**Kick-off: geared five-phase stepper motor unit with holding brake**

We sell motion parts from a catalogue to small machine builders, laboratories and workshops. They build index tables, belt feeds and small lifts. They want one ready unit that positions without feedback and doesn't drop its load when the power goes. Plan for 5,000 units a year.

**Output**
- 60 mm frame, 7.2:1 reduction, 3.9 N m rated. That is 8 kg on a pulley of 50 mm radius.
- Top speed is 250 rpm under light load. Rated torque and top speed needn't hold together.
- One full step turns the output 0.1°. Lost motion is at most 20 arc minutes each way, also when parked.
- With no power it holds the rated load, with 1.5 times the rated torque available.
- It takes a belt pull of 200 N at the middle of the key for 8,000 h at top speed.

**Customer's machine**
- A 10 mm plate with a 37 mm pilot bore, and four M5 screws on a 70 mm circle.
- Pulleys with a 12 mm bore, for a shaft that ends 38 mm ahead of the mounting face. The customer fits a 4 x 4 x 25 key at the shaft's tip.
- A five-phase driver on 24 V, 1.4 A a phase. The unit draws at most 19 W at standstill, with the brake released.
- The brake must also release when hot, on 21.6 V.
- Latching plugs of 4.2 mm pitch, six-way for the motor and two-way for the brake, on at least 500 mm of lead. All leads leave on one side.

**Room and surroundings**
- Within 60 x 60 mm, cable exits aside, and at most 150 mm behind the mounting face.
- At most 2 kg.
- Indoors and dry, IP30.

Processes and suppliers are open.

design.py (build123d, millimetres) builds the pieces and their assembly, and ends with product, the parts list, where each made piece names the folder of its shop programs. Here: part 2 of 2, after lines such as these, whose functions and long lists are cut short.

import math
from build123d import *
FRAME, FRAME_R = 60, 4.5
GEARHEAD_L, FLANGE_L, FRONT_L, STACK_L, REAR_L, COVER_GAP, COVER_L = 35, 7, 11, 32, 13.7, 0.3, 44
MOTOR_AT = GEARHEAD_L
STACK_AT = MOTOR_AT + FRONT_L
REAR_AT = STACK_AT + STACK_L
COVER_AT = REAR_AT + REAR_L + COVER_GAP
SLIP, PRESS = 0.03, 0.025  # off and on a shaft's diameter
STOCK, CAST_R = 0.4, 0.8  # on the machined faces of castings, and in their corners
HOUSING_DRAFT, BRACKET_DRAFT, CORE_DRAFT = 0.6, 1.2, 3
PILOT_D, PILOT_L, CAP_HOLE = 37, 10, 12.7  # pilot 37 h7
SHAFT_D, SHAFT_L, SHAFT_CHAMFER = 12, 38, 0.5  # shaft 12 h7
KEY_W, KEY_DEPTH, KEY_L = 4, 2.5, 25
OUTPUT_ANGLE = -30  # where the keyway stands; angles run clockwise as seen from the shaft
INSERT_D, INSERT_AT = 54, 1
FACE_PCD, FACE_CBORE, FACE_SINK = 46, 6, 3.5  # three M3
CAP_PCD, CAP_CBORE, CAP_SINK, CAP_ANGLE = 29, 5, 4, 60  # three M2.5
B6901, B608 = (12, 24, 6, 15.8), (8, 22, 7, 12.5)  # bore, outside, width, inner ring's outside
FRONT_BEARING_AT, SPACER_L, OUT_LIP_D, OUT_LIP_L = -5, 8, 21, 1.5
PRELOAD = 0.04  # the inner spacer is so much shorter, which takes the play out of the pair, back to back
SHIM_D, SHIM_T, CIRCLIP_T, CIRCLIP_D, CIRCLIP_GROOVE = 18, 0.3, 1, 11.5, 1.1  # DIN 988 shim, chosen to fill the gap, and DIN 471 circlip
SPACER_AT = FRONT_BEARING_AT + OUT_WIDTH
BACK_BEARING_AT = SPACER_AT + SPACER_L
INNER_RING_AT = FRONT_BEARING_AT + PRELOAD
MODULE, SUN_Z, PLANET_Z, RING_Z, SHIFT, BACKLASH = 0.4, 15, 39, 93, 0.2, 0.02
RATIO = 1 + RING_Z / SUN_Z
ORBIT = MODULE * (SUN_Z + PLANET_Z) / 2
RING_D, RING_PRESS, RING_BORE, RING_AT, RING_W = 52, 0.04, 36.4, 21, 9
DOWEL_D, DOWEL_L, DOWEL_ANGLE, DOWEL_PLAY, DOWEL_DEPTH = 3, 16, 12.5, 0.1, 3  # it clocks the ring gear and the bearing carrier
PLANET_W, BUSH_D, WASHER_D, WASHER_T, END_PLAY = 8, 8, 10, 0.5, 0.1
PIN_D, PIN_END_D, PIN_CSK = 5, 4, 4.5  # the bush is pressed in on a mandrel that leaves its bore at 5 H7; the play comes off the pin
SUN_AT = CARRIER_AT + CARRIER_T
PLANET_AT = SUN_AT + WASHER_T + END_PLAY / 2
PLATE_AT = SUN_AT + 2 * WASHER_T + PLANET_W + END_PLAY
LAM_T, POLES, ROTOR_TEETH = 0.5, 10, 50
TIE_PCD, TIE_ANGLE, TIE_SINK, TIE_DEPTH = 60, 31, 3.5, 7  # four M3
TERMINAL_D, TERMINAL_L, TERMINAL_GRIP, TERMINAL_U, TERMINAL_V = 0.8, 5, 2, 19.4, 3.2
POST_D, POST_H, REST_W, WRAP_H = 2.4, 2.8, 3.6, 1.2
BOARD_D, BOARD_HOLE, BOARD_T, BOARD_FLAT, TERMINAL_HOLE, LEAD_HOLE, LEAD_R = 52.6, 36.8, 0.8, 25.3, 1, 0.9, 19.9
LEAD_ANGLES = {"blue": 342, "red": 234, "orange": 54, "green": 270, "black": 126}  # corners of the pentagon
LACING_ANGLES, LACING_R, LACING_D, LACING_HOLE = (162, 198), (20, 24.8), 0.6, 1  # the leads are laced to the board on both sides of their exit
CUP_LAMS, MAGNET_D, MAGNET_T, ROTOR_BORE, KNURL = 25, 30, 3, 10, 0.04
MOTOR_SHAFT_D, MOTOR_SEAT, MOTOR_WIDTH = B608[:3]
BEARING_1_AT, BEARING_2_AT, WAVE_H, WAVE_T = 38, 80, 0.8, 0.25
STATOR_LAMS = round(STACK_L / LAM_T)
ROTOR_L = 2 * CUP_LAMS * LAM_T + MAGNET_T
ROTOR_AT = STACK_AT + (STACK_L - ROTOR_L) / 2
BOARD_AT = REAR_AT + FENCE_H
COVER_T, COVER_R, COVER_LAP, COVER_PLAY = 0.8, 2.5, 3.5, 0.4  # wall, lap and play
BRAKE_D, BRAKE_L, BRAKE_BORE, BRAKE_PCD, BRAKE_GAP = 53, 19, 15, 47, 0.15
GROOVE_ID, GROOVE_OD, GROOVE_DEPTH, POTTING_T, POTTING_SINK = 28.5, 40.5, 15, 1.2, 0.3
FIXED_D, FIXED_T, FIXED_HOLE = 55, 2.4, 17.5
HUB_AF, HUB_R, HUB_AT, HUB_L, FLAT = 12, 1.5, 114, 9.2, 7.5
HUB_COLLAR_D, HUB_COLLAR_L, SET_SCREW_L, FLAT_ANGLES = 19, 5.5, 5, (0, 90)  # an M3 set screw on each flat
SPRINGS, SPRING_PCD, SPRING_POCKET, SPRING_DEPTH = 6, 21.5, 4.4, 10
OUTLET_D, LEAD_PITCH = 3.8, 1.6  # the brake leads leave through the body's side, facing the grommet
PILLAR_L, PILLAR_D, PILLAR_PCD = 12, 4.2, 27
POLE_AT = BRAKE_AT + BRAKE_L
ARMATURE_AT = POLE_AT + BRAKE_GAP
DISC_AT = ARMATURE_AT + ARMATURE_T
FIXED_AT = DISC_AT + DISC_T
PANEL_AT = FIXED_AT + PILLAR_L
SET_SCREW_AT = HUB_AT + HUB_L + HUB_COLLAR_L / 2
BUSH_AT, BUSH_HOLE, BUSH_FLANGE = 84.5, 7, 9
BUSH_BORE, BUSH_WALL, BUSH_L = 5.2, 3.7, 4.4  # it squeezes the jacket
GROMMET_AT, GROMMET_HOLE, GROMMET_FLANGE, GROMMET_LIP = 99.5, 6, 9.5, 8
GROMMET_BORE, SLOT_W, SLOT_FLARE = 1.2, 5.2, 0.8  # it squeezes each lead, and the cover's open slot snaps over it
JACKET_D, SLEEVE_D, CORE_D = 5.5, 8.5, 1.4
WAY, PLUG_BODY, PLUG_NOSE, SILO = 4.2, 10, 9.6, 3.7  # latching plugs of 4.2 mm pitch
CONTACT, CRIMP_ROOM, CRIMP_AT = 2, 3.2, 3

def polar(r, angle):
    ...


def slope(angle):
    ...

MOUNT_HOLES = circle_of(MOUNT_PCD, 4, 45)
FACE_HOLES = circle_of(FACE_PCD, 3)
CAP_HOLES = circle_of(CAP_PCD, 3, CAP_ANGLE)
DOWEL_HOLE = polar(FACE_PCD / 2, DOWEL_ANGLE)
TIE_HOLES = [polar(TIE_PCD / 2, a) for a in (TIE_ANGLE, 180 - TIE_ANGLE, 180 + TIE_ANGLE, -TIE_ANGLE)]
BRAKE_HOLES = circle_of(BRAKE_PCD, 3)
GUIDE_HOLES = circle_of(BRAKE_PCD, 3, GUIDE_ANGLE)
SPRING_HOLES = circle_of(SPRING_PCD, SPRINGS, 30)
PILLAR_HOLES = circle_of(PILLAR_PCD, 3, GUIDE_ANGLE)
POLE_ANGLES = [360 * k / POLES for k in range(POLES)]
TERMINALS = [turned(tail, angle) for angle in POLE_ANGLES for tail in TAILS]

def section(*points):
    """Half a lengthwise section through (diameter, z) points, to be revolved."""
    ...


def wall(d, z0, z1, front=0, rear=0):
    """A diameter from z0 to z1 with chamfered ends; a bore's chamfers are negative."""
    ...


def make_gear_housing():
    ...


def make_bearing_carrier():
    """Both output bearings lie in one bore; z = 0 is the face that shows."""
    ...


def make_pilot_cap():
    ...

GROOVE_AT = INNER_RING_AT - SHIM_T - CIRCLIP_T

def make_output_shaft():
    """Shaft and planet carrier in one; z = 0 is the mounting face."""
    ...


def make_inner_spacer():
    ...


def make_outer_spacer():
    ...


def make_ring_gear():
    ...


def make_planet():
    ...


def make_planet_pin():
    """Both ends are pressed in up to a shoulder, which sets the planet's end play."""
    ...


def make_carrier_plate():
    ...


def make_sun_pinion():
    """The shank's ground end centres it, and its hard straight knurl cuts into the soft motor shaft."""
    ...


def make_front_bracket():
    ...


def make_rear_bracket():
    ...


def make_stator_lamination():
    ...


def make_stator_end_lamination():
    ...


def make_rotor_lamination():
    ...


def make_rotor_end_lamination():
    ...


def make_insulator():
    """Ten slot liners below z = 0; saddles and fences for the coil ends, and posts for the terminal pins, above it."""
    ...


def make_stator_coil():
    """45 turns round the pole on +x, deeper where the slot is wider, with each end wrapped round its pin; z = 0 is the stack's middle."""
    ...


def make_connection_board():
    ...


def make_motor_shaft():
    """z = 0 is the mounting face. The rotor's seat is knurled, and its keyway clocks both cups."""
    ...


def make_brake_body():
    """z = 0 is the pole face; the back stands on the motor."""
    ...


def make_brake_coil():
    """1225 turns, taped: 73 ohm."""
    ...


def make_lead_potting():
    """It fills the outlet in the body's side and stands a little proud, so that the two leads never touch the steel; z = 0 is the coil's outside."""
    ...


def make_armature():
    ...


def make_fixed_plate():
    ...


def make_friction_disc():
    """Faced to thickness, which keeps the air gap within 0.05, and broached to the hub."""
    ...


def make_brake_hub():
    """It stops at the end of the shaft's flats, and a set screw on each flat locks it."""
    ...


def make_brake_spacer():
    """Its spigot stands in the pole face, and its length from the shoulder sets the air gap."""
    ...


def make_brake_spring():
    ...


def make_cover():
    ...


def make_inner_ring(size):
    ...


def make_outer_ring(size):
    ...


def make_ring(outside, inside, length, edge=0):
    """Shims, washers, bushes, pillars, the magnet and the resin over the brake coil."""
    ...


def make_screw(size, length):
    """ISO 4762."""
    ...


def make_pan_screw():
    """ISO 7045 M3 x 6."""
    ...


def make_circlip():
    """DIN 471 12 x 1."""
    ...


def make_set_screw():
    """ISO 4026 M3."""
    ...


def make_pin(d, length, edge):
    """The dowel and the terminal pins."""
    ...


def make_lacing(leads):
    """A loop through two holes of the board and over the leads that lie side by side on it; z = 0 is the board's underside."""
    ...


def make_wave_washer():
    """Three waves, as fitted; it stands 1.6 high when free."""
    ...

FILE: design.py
def make_grommet():
    """It sits on +x in the cover's round wall."""
    inside, outside = FRAME / 2 - COVER_T, FRAME / 2
    with BuildPart() as grommet:
        with BuildSketch(Plane.YZ.offset(inside - 2)):
            Circle(GROMMET_LIP / 2)
        extrude(amount=3)
        with BuildSketch(Plane.YZ.offset(outside - 0.6)):
            Circle(GROMMET_FLANGE / 2)
        extrude(amount=1.8, taper=15)
        revolve(section(*wall(2 * inside, -GROMMET_LIP, GROMMET_LIP), *wall(2 * outside, -GROMMET_LIP, GROMMET_LIP)[::-1]), Axis.Z, mode=Mode.SUBTRACT)
        Cylinder(inside - 1, 2 * GROMMET_LIP, mode=Mode.SUBTRACT)
        with BuildSketch(Plane.YZ.offset(inside - 0.6)):
            Circle(GROMMET_HOLE / 2)
        extrude(amount=COVER_T + 1)
        with BuildSketch(Plane.YZ):
            with GridLocations(LEAD_PITCH, 1, 2, 1):
                Circle(GROMMET_BORE / 2)
        extrude(amount=FRAME, mode=Mode.SUBTRACT)
    return grommet.part


def make_cable_bush():
    """z = 0 is the bracket's side; the bead behind the wall keeps it in."""
    with BuildPart() as bush:
        revolve(section((BUSH_BORE, 1), (BUSH_FLANGE - 0.6, 1), (BUSH_FLANGE, 0.7), (BUSH_FLANGE, 0), (BUSH_HOLE, 0), (BUSH_HOLE, -BUSH_WALL),
                        (BUSH_HOLE + 1, -BUSH_WALL), (BUSH_HOLE - 0.4, -BUSH_L), (BUSH_BORE, -BUSH_L)), Axis.Z)
    return bush.part


def plug_ways(columns, rows):
    return [((c - (columns - 1) / 2) * WAY, (r - (rows - 1) / 2) * WAY) for c in range(columns) for r in range(rows)]


def make_plug(columns, rows):
    """The leads enter at z = 0, the silos point along +z, and the latch rocks on +x."""
    side, ways = (columns * WAY + 1.2) / 2, plug_ways(columns, rows)
    with BuildPart() as plug:
        with BuildSketch():
            RectangleRounded(2 * side, rows * WAY + 1.2, 0.6)
        extrude(amount=PLUG_BODY)
        with BuildSketch(Plane.XY.offset(PLUG_BODY)):
            for k, way in enumerate(ways):
                with Locations(way):
                    RectangleRounded(SILO, SILO, 1.2 if k % 2 else 0.3)  # round and square silos key the plug
        extrude(amount=PLUG_NOSE)
        with BuildSketch(Plane.XZ):
            Polygon((side - 0.1, 6), (side + 1.2, 6), (side + 1.6, 1), (side + 3, 1), (side + 2.6, 8), (side + 2.6, 16), (side + 1.6, 16),
                    (side + 0.2, 14), (side + 0.2, 13.4), (side + 1.2, 13.4), (side + 1.2, 7.4), (side - 0.1, 7.4), align=None)
        extrude(amount=1.8, both=True)
        with BuildSketch():
            with Locations(*ways):
                Rectangle(CONTACT, CONTACT)
        extrude(amount=PLUG_BODY + PLUG_NOSE, mode=Mode.SUBTRACT)
        with BuildSketch():
            with Locations(*ways):
                Rectangle(CRIMP_ROOM, CRIMP_ROOM)
        extrude(amount=PLUG_BODY - 2, mode=Mode.SUBTRACT)
    return plug.part


def make_contact():
    """A crimped socket, as it lies in its plug."""
    with BuildPart() as contact:
        with BuildSketch(Plane.XY.offset(CRIMP_AT)):
            Rectangle(CONTACT, CONTACT)
        extrude(amount=PLUG_BODY + PLUG_NOSE - CRIMP_AT - 1)
        with Locations((0, 0, PLUG_BODY + PLUG_NOSE - 1)):
            Hole(0.7, 7)
    return contact.part


def at(station, xy=(0, 0), angle=0, forward=False):
    """A place on the motor's axis or beside it; forward turns the piece's z toward the shaft."""
    return Pos(0, station, FRAME / 2) * Rot(-90, 0, 0) * Pos(*xy) * Rot(0, 0, angle) * Rot(180 * forward, 0, 0)


def point(station, xy=(0, 0)):
    return [xy[0], station, FRAME / 2 - xy[1]]


PLANET_ANGLES = [OUTPUT_ANGLE + 120 * k for k in range(3)]
PLANET_PLACES = [polar(ORBIT, a) for a in PLANET_ANGLES]
ROTOR_ANGLE = RATIO * OUTPUT_ANGLE
CUPS = [[at(end + way * k * LAM_T, angle=ROTOR_ANGLE, forward=way < 0) for k in range(CUP_LAMS)] for end, way in ((ROTOR_AT, 1), (ROTOR_AT + ROTOR_L, -1))]
BUSH_X = FRAME / 2 - (BUSH_AT - REAR_AT - BUSH_FLANGE / 2 + STOCK) * slope(BRACKET_DRAFT)
MOTOR_PLUG = Plane((-35.5, -2.5, 1.5 * WAY + 0.6), (1, 0, 0), (0, -1, 0))
BRAKE_PLUG = Plane((-39.2, -1.4, 18.25), (-7, -5.7, 0), (5.7, -7, 4.4))

JACKET_RUN = [(-46, 91, 26), (-53, 104, 18), (-54, 121, 12), (-55, 137, 13), (-62, 149, 22), (-74, 148, 34)]
BRAKE_RUN = [(-42, 104, 26), (-48, 120, 15), (-51, 139, 12), (-61, 151, 18)]
SLEEVE_RUN = [JACKET_RUN[-1], (-85, 131, 41), (-83, 111, 44), (-72, 85, 46), (-59, 71, 32), (-46, 75, 15), (-38, 95, 5), (-42, 120, 7), (-51, 143, 6),
              (-71, 158, 5), (-89, 171, 13), (-103, 177, 32), (-114, 168, 51), (-117, 146, 62), (-114, 122, 68), (-108, 98, 68), (-102, 75, 61),
              (-93, 55, 50), (-79, 41, 35), (-61, 30, 20), (-44, 19, 10)]


def strand(points, first=None, last=None):
    """A smooth run on the frame through points, which may be given its first and last direction."""
    spots = [Vector(*p) for p in points]
    legs = [(b - a).normalized() for a, b in zip(spots, spots[1:])]
    ways = [Vector(*first) if first else legs[0], *(a + b for a, b in zip(legs, legs[1:])), Vector(*last) if last else legs[-1]]
    return [["frame", list(spot), list(way.normalized())] for spot, way in zip(spots, ways)]


def to_plug(plug, way, offset):
    """The rest of a lead: through the sleeve and into its contact."""
    return [*(Vector(*p) + Vector(*offset) for p in SLEEVE_RUN), plug.from_local_coords((*way, -1)), plug.from_local_coords((*way, CRIMP_AT))]


def motor_lead(angle, way, track, corner):
    """From its pad round the hub in its track, under the lacing, and out through the bush in its corner of the bundle."""
    side, radius, lying = (1 if angle < 180 else -1), LACING_R[0] + LACING_D / 2 + (track + 0.5) * CORE_D, BOARD_AT + BOARD_T + CORE_D / 2
    lacing, (across, along) = LACING_ANGLES[side < 0], polar(1.2, corner)
    turns = range(angle + 18 * side, lacing, 18 * side)
    inside = [point(BOARD_AT + BOARD_T, polar(LEAD_R, angle)), *(point(lying + CORE_D * (k == 0), polar(radius, a)) for k, a in enumerate(turns)),
              point(lying, polar(radius, lacing)), *(point(BUSH_AT + along + 0.2, (x, across)) for x in (BUSH_L - BUSH_X, -BUSH_X - 1))]
    offset = (0, along, -across)
    rise = polar(1, angle + 90 * side)
    return strand([*inside, *(Vector(*p) + Vector(*offset) for p in JACKET_RUN[:-1]), *to_plug(MOTOR_PLUG, way, offset)], (rise[0], 0.8, -rise[1]), tuple(MOTOR_PLUG.z_dir))


def brake_lead(way, across):
    """From the coil straight out through the resin in the body's side and through the grommet, 13 mm ahead of the armature."""
    inside = [point(GROMMET_AT, (-r, across)) for r in (GROOVE_OD / 2, BRAKE_D / 2, FRAME / 2, FRAME / 2 + 2)]
    offset = (0, 0, across - 2.6)
    return strand([*inside, *((x, y, z - across) for x, y, z in BRAKE_RUN), *to_plug(BRAKE_PLUG, way, offset)], (-1, 0, 0), tuple(BRAKE_PLUG.z_dir))


if __name__ == "__main__":
    planet, bush, pin, washer = make_planet(), make_ring(BUSH_D + PRESS, PIN_D, PLANET_W, 0.3), make_planet_pin(), make_ring(WASHER_D, PIN_D + 0.1, WASHER_T)
    out_inner, out_outer, motor_inner, motor_outer = make_inner_ring(B6901), make_outer_ring(B6901), make_inner_ring(B608), make_outer_ring(B608)
    stator_lamination, rotor_lamination, insulator, coil = make_stator_lamination(), make_rotor_lamination(), make_insulator(), make_stator_coil()
    spacer, spring, pillar, pan_screw = make_brake_spacer(), make_brake_spring(), make_ring(PILLAR_D, 3, PILLAR_L), make_pan_screw()
    cap_screw, face_screw, join_screw, tie_screw, brake_screw = make_screw(2.5, 8), make_screw(3, 30), make_screw(4, 16), make_screw(3, 45), make_screw(3, 25)
    plate_screw, set_screw, contact = make_screw(2.5, 16), make_set_screw(), make_contact()
    rotor_end, terminal = make_rotor_end_lamination(), make_pin(TERMINAL_D, TERMINAL_L, 0.15)

    assembly = Compound(children=[
        at(0) * make_gear_housing(),  # Gear housing-1
        at(RING_AT) * make_ring_gear(),  # Ring gear-1
        at(GEARHEAD_L - DOWEL_L, DOWEL_HOLE) * make_pin(DOWEL_D, DOWEL_L, 0.3),  # Dowel-1
        at(INSERT_AT) * make_bearing_carrier(),  # Bearing carrier-1
        at(-PILOT_L) * make_pilot_cap(),  # Pilot cap-1
        *[at(INSERT_AT + FACE_SINK, xy, forward=True) * face_screw for xy in FACE_HOLES],  # Face screw
        *[at(CAP_SINK - PILOT_L, xy, forward=True) * cap_screw for xy in CAP_HOLES],  # Cap screw
        at(0, angle=OUTPUT_ANGLE) * make_output_shaft(),  # Output shaft-1
        *[at(s) * out_inner for s in (INNER_RING_AT, BACK_BEARING_AT)],  # Output bearing inner
        *[at(s) * out_outer for s in (FRONT_BEARING_AT, BACK_BEARING_AT)],  # Output bearing outer
        at(SPACER_AT + PRELOAD) * make_inner_spacer(),  # Inner spacer-1
        at(SPACER_AT) * make_outer_spacer(),  # Outer spacer-1
        at(INNER_RING_AT - SHIM_T) * make_ring(SHIM_D, SHAFT_D + 0.1, SHIM_T),  # Shim-1
        at(GROOVE_AT) * make_circlip(),  # Circlip-1
        *[at(SUN_AT, xy) * pin for xy in PLANET_PLACES],  # Planet pin
        *[at(s, xy) * washer for s in (SUN_AT, PLATE_AT - WASHER_T) for xy in PLANET_PLACES],  # Thrust washer
        *[at(PLANET_AT, polar(ORBIT, a), a * (1 - RING_Z / PLANET_Z)) * planet for a in PLANET_ANGLES],  # Planet
        *[at(PLANET_AT, xy) * bush for xy in PLANET_PLACES],  # Planet bush
        at(PLATE_AT, angle=OUTPUT_ANGLE) * make_carrier_plate(),  # Carrier plate-1
        at(MOTOR_AT) * make_front_bracket(),  # Front bracket-1
        *[at(MOTOR_AT + FLANGE_L, xy) * join_screw for xy in MOUNT_HOLES],  # Joining screw
        *[at(STACK_AT + k * LAM_T) * stator_lamination for k in range(STATOR_LAMS - 1)],  # Stator lamination
        at(REAR_AT - LAM_T) * make_stator_end_lamination(),  # Stator end lamination-1
        at(STACK_AT, forward=True) * insulator,  # Insulator-1
        at(REAR_AT) * insulator,  # Insulator-2
        *[at(REAR_AT + POST_H - TERMINAL_GRIP, xy) * terminal for xy in TERMINALS],  # Terminal pin
        *[at(STACK_AT + STACK_L / 2, angle=a) * coil for a in POLE_ANGLES],  # Stator coil
        at(BOARD_AT) * make_connection_board(),  # Connection board-1
        at(BOARD_AT, angle=LACING_ANGLES[0]) * make_lacing(2),  # Lower lacing-1
        at(BOARD_AT, angle=LACING_ANGLES[1]) * make_lacing(3),  # Upper lacing-1
        at(REAR_AT) * make_rear_bracket(),  # Rear bracket-1
        *[at(MOTOR_AT + TIE_SINK, xy, forward=True) * tie_screw for xy in TIE_HOLES],  # Tie screw
        at(0, angle=ROTOR_ANGLE) * make_motor_shaft(),  # Motor shaft-1
        at(SUN_AT, angle=ROTOR_ANGLE) * make_sun_pinion(),  # Sun pinion-1
        *[place * rotor_lamination for cup in CUPS for place in cup[:-1]],  # Rotor lamination
        *[cup[-1] * rotor_end for cup in CUPS],  # Rotor end lamination
        at(ROTOR_AT + CUP_LAMS * LAM_T) * make_ring(MAGNET_D, ROTOR_BORE + 0.2, MAGNET_T, 0.2),  # Rotor magnet-1
        *[at(s) * motor_inner for s in (BEARING_1_AT, BEARING_2_AT)],  # Motor bearing inner
        *[at(s) * motor_outer for s in (BEARING_1_AT, BEARING_2_AT)],  # Motor bearing outer
        at(BEARING_2_AT + MOTOR_WIDTH) * make_wave_washer(),  # Wave washer-1
        at(HUB_AT, angle=ROTOR_ANGLE) * make_brake_hub(),  # Brake hub-1
        *[at(SET_SCREW_AT, angle=ROTOR_ANGLE + a) * Pos(FLAT - MOTOR_SHAFT_D / 2 + SET_SCREW_L, 0) * Rot(0, 90, 0) * set_screw for a in FLAT_ANGLES],  # Set screw
        at(FIXED_AT) * make_fixed_plate(),  # Fixed plate-1
        at(DISC_AT, angle=ROTOR_ANGLE) * make_friction_disc(),  # Friction disc-1
        *[at(POLE_AT, xy) * spacer for xy in GUIDE_HOLES],  # Brake spacer
        at(ARMATURE_AT) * make_armature(),  # Armature-1
        *[at(POLE_AT - SPRING_DEPTH, xy) * spring for xy in SPRING_HOLES],  # Brake spring
        at(POLE_AT, forward=True) * make_brake_body(),  # Brake body-1
        at(POLE_AT - GROOVE_DEPTH) * make_brake_coil(),  # Brake coil-1
        at(POLE_AT - POTTING_SINK - POTTING_T) * make_ring(GROOVE_OD, GROOVE_ID, POTTING_T),  # Potting-1
        at(GROMMET_AT, (0.1 - GROOVE_OD / 2, 0)) * Rot(0, -90, 0) * make_lead_potting(),  # Lead potting-1
        *[at(FIXED_AT + FIXED_T, xy) * plate_screw for xy in GUIDE_HOLES],  # Plate screw
        *[at(POLE_AT, xy) * brake_screw for xy in BRAKE_HOLES],  # Brake screw
        *[at(FIXED_AT, xy) * pillar for xy in PILLAR_HOLES],  # Pillar
        at(COVER_AT) * make_cover(),  # Cover-1
        *[at(PANEL_AT + COVER_T, xy) * pan_screw for xy in PILLAR_HOLES],  # Cover screw
        at(BUSH_AT, (-BUSH_X, 0)) * Rot(0, -90, 0) * make_cable_bush(),  # Cable bush-1
        at(GROMMET_AT, angle=180) * make_grommet(),  # Grommet-1
        MOTOR_PLUG.location * make_plug(2, 3),  # Motor plug-1
        *[MOTOR_PLUG.location * Pos(*xy) * contact for xy in plug_ways(2, 3)[:5]],  # Motor contact
        BRAKE_PLUG.location * make_plug(1, 2),  # Brake plug-1
        *[BRAKE_PLUG.location * Pos(*xy) * contact for xy in plug_ways(1, 2)],  # Brake contact
    ])

    def copies(piece, count, first=1):
        return [f"{piece}-{k}" for k in range(first, first + count)]

    def made(material, finish=None):
        return {"material": material, "finish": finish or material}

    def put(names, way, travel):
        return {"put": [names] if isinstance(names, str) else names, "from": way, "travel": travel}

    FRONT, REAR, LEFT = [0, -1, 0], [0, 1, 0], [-1, 0, 0]
    AXIS = point(0)
    STEEL, BLACK = "steel", "blackened steel"
    stator, coils, terminals = [*copies("Stator lamination", STATOR_LAMS - 1), "Stator end lamination-1"], copies("Stator coil", POLES), copies("Terminal pin", len(TERMINALS))
    cups = [[*copies("Rotor lamination", CUP_LAMS - 1, 1 + k * (CUP_LAMS - 1)), f"Rotor end lamination-{k + 1}"] for k in (0, 1)]
    lacings = ["Lower lacing-1", "Upper lacing-1"]

    made_pieces = {
        "Gear housing": made("aluminium A380", "aluminium"),
        "Ring gear": made("alloy steel 42CrMo4", STEEL),
        "Bearing carrier": made("aluminium 6061-T6", "#6e6a66 anodised aluminium"),
        "Pilot cap": made("aluminium 6061-T6", "aluminium"),
        "Output shaft": made("alloy steel 42CrMo4", STEEL),
        "Inner spacer": made("free-cutting steel 11SMnPb30", STEEL),
        "Outer spacer": made("free-cutting steel 11SMnPb30", STEEL),
        "Planet": made("case-hardening steel 16MnCr5", STEEL),
        "Planet pin": made("bearing steel 100Cr6", STEEL),
        "Carrier plate": made("steel DC01", STEEL),
        "Sun pinion": made("case-hardening steel 16MnCr5", STEEL),
        "Front bracket": made("aluminium A380", "aluminium"),
        "Rear bracket": made("aluminium A380", "aluminium"),
        "Stator lamination": made("electrical steel M400-50A", "black paint"),  # only the stack's outside is painted
        "Stator end lamination": made("electrical steel M400-50A", "black paint"),
        "Rotor lamination": made("electrical steel M400-50A", STEEL),
        "Rotor end lamination": made("electrical steel M400-50A", STEEL),
        "Insulator": made("PA6-GF30", "#e8e2d0 plastic"),
        "Connection board": made("FR4", "green plastic"),
        "Motor shaft": made("stainless steel 303", "stainless steel"),
        "Brake hub": made("sintered steel", STEEL),
        "Fixed plate": made("steel DC01", BLACK),
        "Friction disc": made("bakelite", "#5a4632 plastic"),  # a fibre-filled phenolic brake lining with a static friction of 0.35 or more on dry steel
        "Brake spacer": made("free-cutting steel 11SMnPb30", STEEL),
        "Armature": made("steel DC01", BLACK),
        "Brake spring": made("spring steel", STEEL),
        "Brake body": made("free-cutting steel 11SMnPb30", "zinc steel"),
        "Cover": made("aluminium 3003-H14", "black paint"),
    }
    bought_pieces = {
        # Every screw goes in with medium threadlocker, and the gears get 4 g of grease; neither is listed
        "Face screw": {"bought": "ISO4762 M3x30", "finish": BLACK},
        "Cap screw": {"bought": "ISO4762 M2.5x8", "finish": BLACK},
        "Joining screw": {"bought": "ISO4762 M4x16", "finish": BLACK},
        "Tie screw": {"bought": "ISO4762 M3x45", "finish": BLACK},
        "Brake screw": {"bought": "ISO4762 M3x25", "finish": BLACK},
        "Plate screw": {"bought": "ISO4762 M2.5x16", "finish": BLACK},
        "Set screw": {"bought": "ISO4026 M3x5", "finish": BLACK},
        "Dowel": {"bought": "ISO2338 3x16", "finish": STEEL},
        "Pillar": {"bought": "STANDOFF M3x12", "finish": "zinc steel"},
        "Cover screw": {"bought": "ISO7045 M3x6", "finish": BLACK},
        "Output bearing inner": {"bought": "BEARING 6901", "grams": 3.5},
        "Output bearing outer": {"bought": "BEARING 6901", "grams": 7.5},
        "Motor bearing inner": {"bought": "BEARING 608", "grams": 3.5},
        "Motor bearing outer": {"bought": "BEARING 608", "grams": 8.5},
        "Planet bush": {"bought": "oil-filled sintered bronze bush 5 x 8 x 8, bore E7 as sold and H7 once pressed in", "material": "sintered bronze", "finish": "bronze", "grams": 1.6},
        "Thrust washer": {"bought": "DIN 988 hardened shim washer 5 x 10 x 0.5", "material": "spring steel", "finish": STEEL, "grams": 0.2},
        "Shim": {"bought": "DIN 988 shim washer 12 x 18 x 0.3", "material": "spring steel", "finish": STEEL, "grams": 0.3},
        "Circlip": {"bought": "DIN 471 circlip 12 x 1", "material": "spring steel", "finish": BLACK, "grams": 0.5, "flexible": True},
        "Wave washer": {"bought": "wave spring washer 21.6 x 18 x 0.25 for a 608 bearing, 1.6 free, 30 N", "material": "spring steel", "finish": STEEL, "grams": 0.2, "flexible": True},
        "Rotor magnet": {"bought": "NdFeB ring magnet N35SH 30 x 10.2 x 3, axial, sold unmagnetised", "material": "NdFeB", "finish": "nickel", "grams": 14},
        "Stator coil": {"bought": "enamelled copper winding wire 0.4, class B: 45 turns, 0.55 ohm, 1.4 A", "material": "copper", "finish": "copper", "grams": 4.6},
        "Brake coil": {"bought": "enamelled copper winding wire 0.2, class B: 1225 turns, 24 V 0.33 A", "material": "copper", "finish": "copper", "grams": 37},
        "Potting": {"bought": "epoxy potting resin, class B", "material": "epoxy", "finish": "black plastic", "grams": 1.1},
        "Lead potting": {"bought": "epoxy potting resin, class B", "material": "epoxy", "finish": "black plastic", "grams": 0.1},
        "Terminal pin": {"bought": "tinned terminal pin 0.8 x 5, barbed", "material": "brass C260", "finish": "tin", "grams": 0.02},
        **{name: {"bought": "polyester lacing cord 0.6, class B", "material": "polyester cord", "finish": "#e8e2d0 plastic", "grams": 0.01} for name in ("Lower lacing", "Upper lacing")},
        "Cable bush": {"bought": "strain relief grommet for a 5.5 cable in a 7 hole", "material": "rubber NBR", "finish": "black rubber", "grams": 0.2},
        "Grommet": {"bought": "two-hole strain relief grommet for 1.4 leads in a 6 hole", "material": "rubber NBR", "finish": "black rubber", "grams": 0.2},
        "Motor plug": {"bought": "6-way latching plug, 4.2 pitch, 9 A, with crimp contacts", "material": "PA6", "finish": "#d9dc96 plastic", "grams": 1.6},
        "Motor contact": {"bought": "6-way latching plug, 4.2 pitch, 9 A, with crimp contacts", "material": "brass C260", "finish": "tin", "grams": 0.15},
        "Brake plug": {"bought": "2-way latching plug, 4.2 pitch, 9 A, with crimp contacts", "material": "PA6", "finish": "#d9dc96 plastic", "grams": 0.7},
        "Brake contact": {"bought": "2-way latching plug, 4.2 pitch, 9 A, with crimp contacts", "material": "brass C260", "finish": "tin", "grams": 0.15},
    }

    runs = {"blue": (2, 234), "red": (0, 90), "orange": (1, 306), "green": (1, 162), "black": (0, 18)}  # track on the board, and corner of the bundle
    cables = [
        *[{"d": CORE_D, "finish": f"{colour} plastic", "through": motor_lead(angle, way, *runs[colour])} for (colour, angle), way in zip(LEAD_ANGLES.items(), plug_ways(2, 3))],
        *[{"d": CORE_D, "finish": "black plastic", "through": brake_lead(way, side * LEAD_PITCH / 2)} for way, side in zip(plug_ways(1, 2), (1, -1))],
        {"d": JACKET_D, "finish": "black rubber", "through": strand([point(BUSH_AT, (BUSH_L - BUSH_X, 0)), point(BUSH_AT, (-BUSH_X - 1, 0)), *JACKET_RUN, SLEEVE_RUN[1]], LEFT)},
        {"d": SLEEVE_D, "finish": "black rubber", "through": strand(SLEEVE_RUN, (-3, -2, 2))},
    ]

    product = {
        "name": "Geared five-phase stepper actuator with brake, 60 mm frame, 7.2:1",
        "yearly": 5000,
        "pieces": {**{name: {"folder": name.lower().replace(" ", "_"), **piece} for name, piece in made_pieces.items()}, **bought_pieces},
        "bodies": {
            "frame": ["Gear housing-1"],
            "output": ["Output shaft-1", "Inner spacer-1", "Shim-1", "Circlip-1", "Carrier plate-1", *copies("Output bearing inner", 2), *copies("Planet pin", 3), *copies("Thrust washer", 6)],
            **{f"planet {k}": [f"Planet-{k}", f"Planet bush-{k}"] for k in (1, 2, 3)},
            # The friction disc turns with the rotor, but also floats along its hub within the air gap
            "rotor": ["Motor shaft-1", "Sun pinion-1", *cups[0], "Rotor magnet-1", *cups[1], *copies("Motor bearing inner", 2), "Brake hub-1", *copies("Set screw", 2), "Friction disc-1"],
            "armature": ["Armature-1"],
        },
        "joins": [
            ["Ring gear-1", "Gear housing-1", "press"],  # the fit centres it; the face screws' clamp takes the torque
            ["Circlip-1", "Output shaft-1", "snap"],
            ["Dowel-1", "Gear housing-1", "press"],
            ["Sun pinion-1", "Motor shaft-1", "press"],  # knurled
            *[[f"Output bearing inner-{k}", "Output shaft-1", "press"] for k in (1, 2)],
            *[[f"Motor bearing inner-{k}", "Motor shaft-1", "press"] for k in (1, 2)],
            *[[f"Planet pin-{k}", holder, "press"] for k in (1, 2, 3) for holder in ("Output shaft-1", "Carrier plate-1")],
            *[[f"Planet bush-{k}", f"Planet-{k}", "press"] for k in (1, 2, 3)],
            *[[name, "Motor shaft-1", "press"] for cup in cups for name in cup],
            *[["Rotor magnet-1", cup[-1], "glue"] for cup in cups],
            # Each stack leaves the die as one piece, with its pegs pressed home; these joins are not listed sheet by sheet
            *[[name, f"Insulator-{k}", "tie"] for name in coils for k in (1, 2)],
            *[[name, "Insulator-2", "press"] for name in terminals],
            *[[name, held, "solder"] for k, name in enumerate(terminals) for held in (coils[k // 2], "Connection board-1")],
            *[[name, "Connection board-1", "tie"] for name in lacings],
            *[[name, "Fixed plate-1", "press"] for name in copies("Pillar", 3)],
            ["Brake coil-1", "Potting-1", "glue"],
            *[[name, "Brake body-1", "glue"] for name in ("Potting-1", "Lead potting-1")],
            ["Cable bush-1", "Rear bracket-1", "snap"],
            ["Grommet-1", "Cover-1", "snap"],
        ],
        "joints": [
            {"name": "output", "type": "hinge", "on": "frame", "moves": "output", "at": AXIS, "axis": REAR, "after": {"brake": BRAKE_GAP}},
            {"name": "rotor", "type": "hinge", "on": "frame", "moves": "rotor", "at": point(ROTOR_AT), "axis": REAR},
            *[{"name": f"planet {k}", "type": "hinge", "on": "output", "moves": f"planet {k}", "at": point(PLANET_AT, xy), "axis": REAR} for k, xy in enumerate(PLANET_PLACES, 1)],
            # The brake coil pulls the armature in, and the springs push it back.
            {"name": "brake", "type": "slide", "on": "frame", "moves": "armature", "at": point(ARMATURE_AT), "axis": FRONT, "range": [0, BRAKE_GAP]},
        ],
        "stops": [{"joint": "brake", "at": 0, "between": ["Armature-1", "Friction disc-1"]}, {"joint": "brake", "at": BRAKE_GAP, "between": ["Armature-1", "Brake body-1"]}],
        "couples": [
            {"follows": "rotor", "drive": "output", "ratio": RATIO, "between": ["Sun pinion-1", "Planet-1"]},
            *[{"follows": f"planet {k}", "drive": "output", "ratio": -RING_Z / PLANET_Z, "between": [f"Planet-{k}", "Ring gear-1"]} for k in (1, 2, 3)],
        ],
        "springs": [{"copy": f"Brake spring-{k}", "from": ["frame", point(POLE_AT - SPRING_DEPTH, xy)], "to": ["armature", point(ARMATURE_AT, xy)]} for k, xy in enumerate(SPRING_HOLES, 1)],
        # The gearhead is rated 3.9 N m; the motor's 0.81 N m x 7.2 x 0.9 gives 5.2 at stall.
        "drives": [{"joint": "output", "by": ["Stator lamination-10", "Rotor lamination-6"], "rated": 3.9, "peak": 5.2, "speed": 1500, "brake": True}],
        "tools": [{"on": "Output shaft-1", "at": point(KEY_L / 2 - SHAFT_L), "payload_kg": 8}],  # the 8 kg hang on the user's pulley of 50 mm radius, not on the axis

        # Motor rail: an outside five-phase constant-current driver on 24 V, 1.4 A a phase. Five AWG24 leads run from the 6-way plug to the
        #   corners of the pentagon on the connection board, which joins the two opposite coils of each phase in series (1.1 ohm).
        # Brake rail: 24 V, 0.33 A, through the machine's brake switch and varistor. Two AWG24 leads run from the 2-way plug to the brake coil.
        # There is no encoder, sensor or fan. The fuses and the stop button are the machine's; when it cuts both rails, the springs apply the brake.
        "cables": cables,
        "order": [
            # The stack is honed before it is wound, and the pressed rotor is ground before it gets its bearings; the magnet is charged in the closed motor.
            {"group": "stator", "steps": [
                {"put": stator[:1]}, *[put(name, REAR, 5) for name in stator[1:]],
                put("Insulator-1", FRONT, 20), put("Insulator-2", REAR, 20), put(terminals, REAR, 6),
                {"put": coils, "in_place": "wound"}, put("Connection board-1", REAR, 10), {"put": lacings, "in_place": "tied"}]},
            *[{"group": f"cup {k}", "steps": [{"put": cup[:1]}, *[put(name, way, 5) for name in cup[1:]]]} for k, (cup, way) in enumerate(zip(cups, (REAR, FRONT)), 1)],
            {"group": "rotor", "steps": [
                {"put": ["Motor shaft-1"]}, *[put(name, REAR, 85) for name in ("@cup 1", "Rotor magnet-1", "@cup 2")], put(["Motor bearing inner-1", "Motor bearing outer-1"], FRONT, 20),
                put(["Motor bearing inner-2", "Motor bearing outer-2"], REAR, 52), put("Sun pinion-1", FRONT, 14)]},
            {"group": "motor", "steps": [
                {"put": ["Rear bracket-1"]}, put("Cable bush-1", LEFT, 10), put("Wave washer-1", FRONT, 15), put("@stator", FRONT, 12), put("@rotor", FRONT, 92),
                put("Front bracket-1", FRONT, 35), put(copies("Tie screw", 4), FRONT, 50)]},
            *[{"group": f"planet {k}", "steps": [{"put": [f"Planet-{k}"]}, put(f"Planet bush-{k}", REAR, 12)]} for k in (1, 2, 3)],
            {"group": "output", "steps": [
                {"put": ["Output shaft-1"]}, put(copies("Planet pin", 3), REAR, 8), put(copies("Thrust washer", 3), REAR, 16),
                *[put(f"@planet {k}", REAR, 16) for k in (1, 2, 3)], put(copies("Thrust washer", 3, 4), REAR, 6), put("Carrier plate-1", REAR, 6),
                put("Bearing carrier-1", FRONT, 62), put(["Output bearing inner-2", "Output bearing outer-2"], FRONT, 56), put(["Inner spacer-1", "Outer spacer-1"], FRONT, 50),
                put(["Output bearing inner-1", "Output bearing outer-1"], FRONT, 42), put("Shim-1", FRONT, 36), put("Circlip-1", FRONT, 36),
                put("Pilot cap-1", FRONT, 44), put(copies("Cap screw", 3), FRONT, 22)]},
            {"group": "plate", "steps": [{"put": ["Fixed plate-1"]}, put(copies("Pillar", 3), FRONT, 14)]},
            # The brake is closed aside, pole face up, and tested as a unit.
            {"group": "brake", "steps": [
                {"put": ["Brake body-1"]}, put("Brake coil-1", REAR, 18), {"put": ["Potting-1", "Lead potting-1"], "in_place": "poured"},
                put(copies("Brake spring", SPRINGS), REAR, 12), put(copies("Brake spacer", 3), REAR, 5), put("Armature-1", REAR, 10),
                put("Friction disc-1", REAR, 8), put("@plate", REAR, 5), put(copies("Plate screw", 3), REAR, 20)]},
            {"put": ["Gear housing-1"]}, put("Dowel-1", REAR, 18), put("Ring gear-1", FRONT, 32), put("@output", FRONT, 34), put(copies("Face screw", 3), FRONT, 36),
            put("@motor", REAR, 22), put(copies("Joining screw", 4), REAR, 70),
            # The brake coil is fed while the hub goes in, which lets the disc find it.
            put("@brake", REAR, 38), put(copies("Brake screw", 3), REAR, 48), put("Brake hub-1", REAR, 20),
            *[put(f"Set screw-{k}", list(Plane(at(0, angle=ROTOR_ANGLE + a)).x_dir), 26) for k, a in enumerate(FLAT_ANGLES, 1)],
            put("Grommet-1", LEFT, 8), put("Cover-1", REAR, 46), put(copies("Cover screw", 3), REAR, 10),
            put(["Motor plug-1", *copies("Motor contact", 5)], FRONT, 25), put(["Brake plug-1", *copies("Brake contact", 2)], [0, 0, 1], 20),
        ],
        "show": [
            {"move": {"brake": BRAKE_GAP}, "seconds": 0.4},
            *[{"move": {"output": angle}, "seconds": 0.9} for angle in (90, 180, 270)],
            {"move": {"output": -360}, "seconds": 2.5},
            {"move": {"brake": 0}, "seconds": 0.4},
        ],
        "spec": {
            "grams": 1570,
            "volts": 24, "watts": 19, "ip": 30,
            "mates": [["Gear housing-1", "PCD 70"]],
            "loads": [{"joint": "output", "newton_metres": 3.9}, {"on": "Output shaft-1", "newtons": 200, "way": [0, 0, -1], "at": point(KEY_L / 2 - SHAFT_L)}],
        },
    }
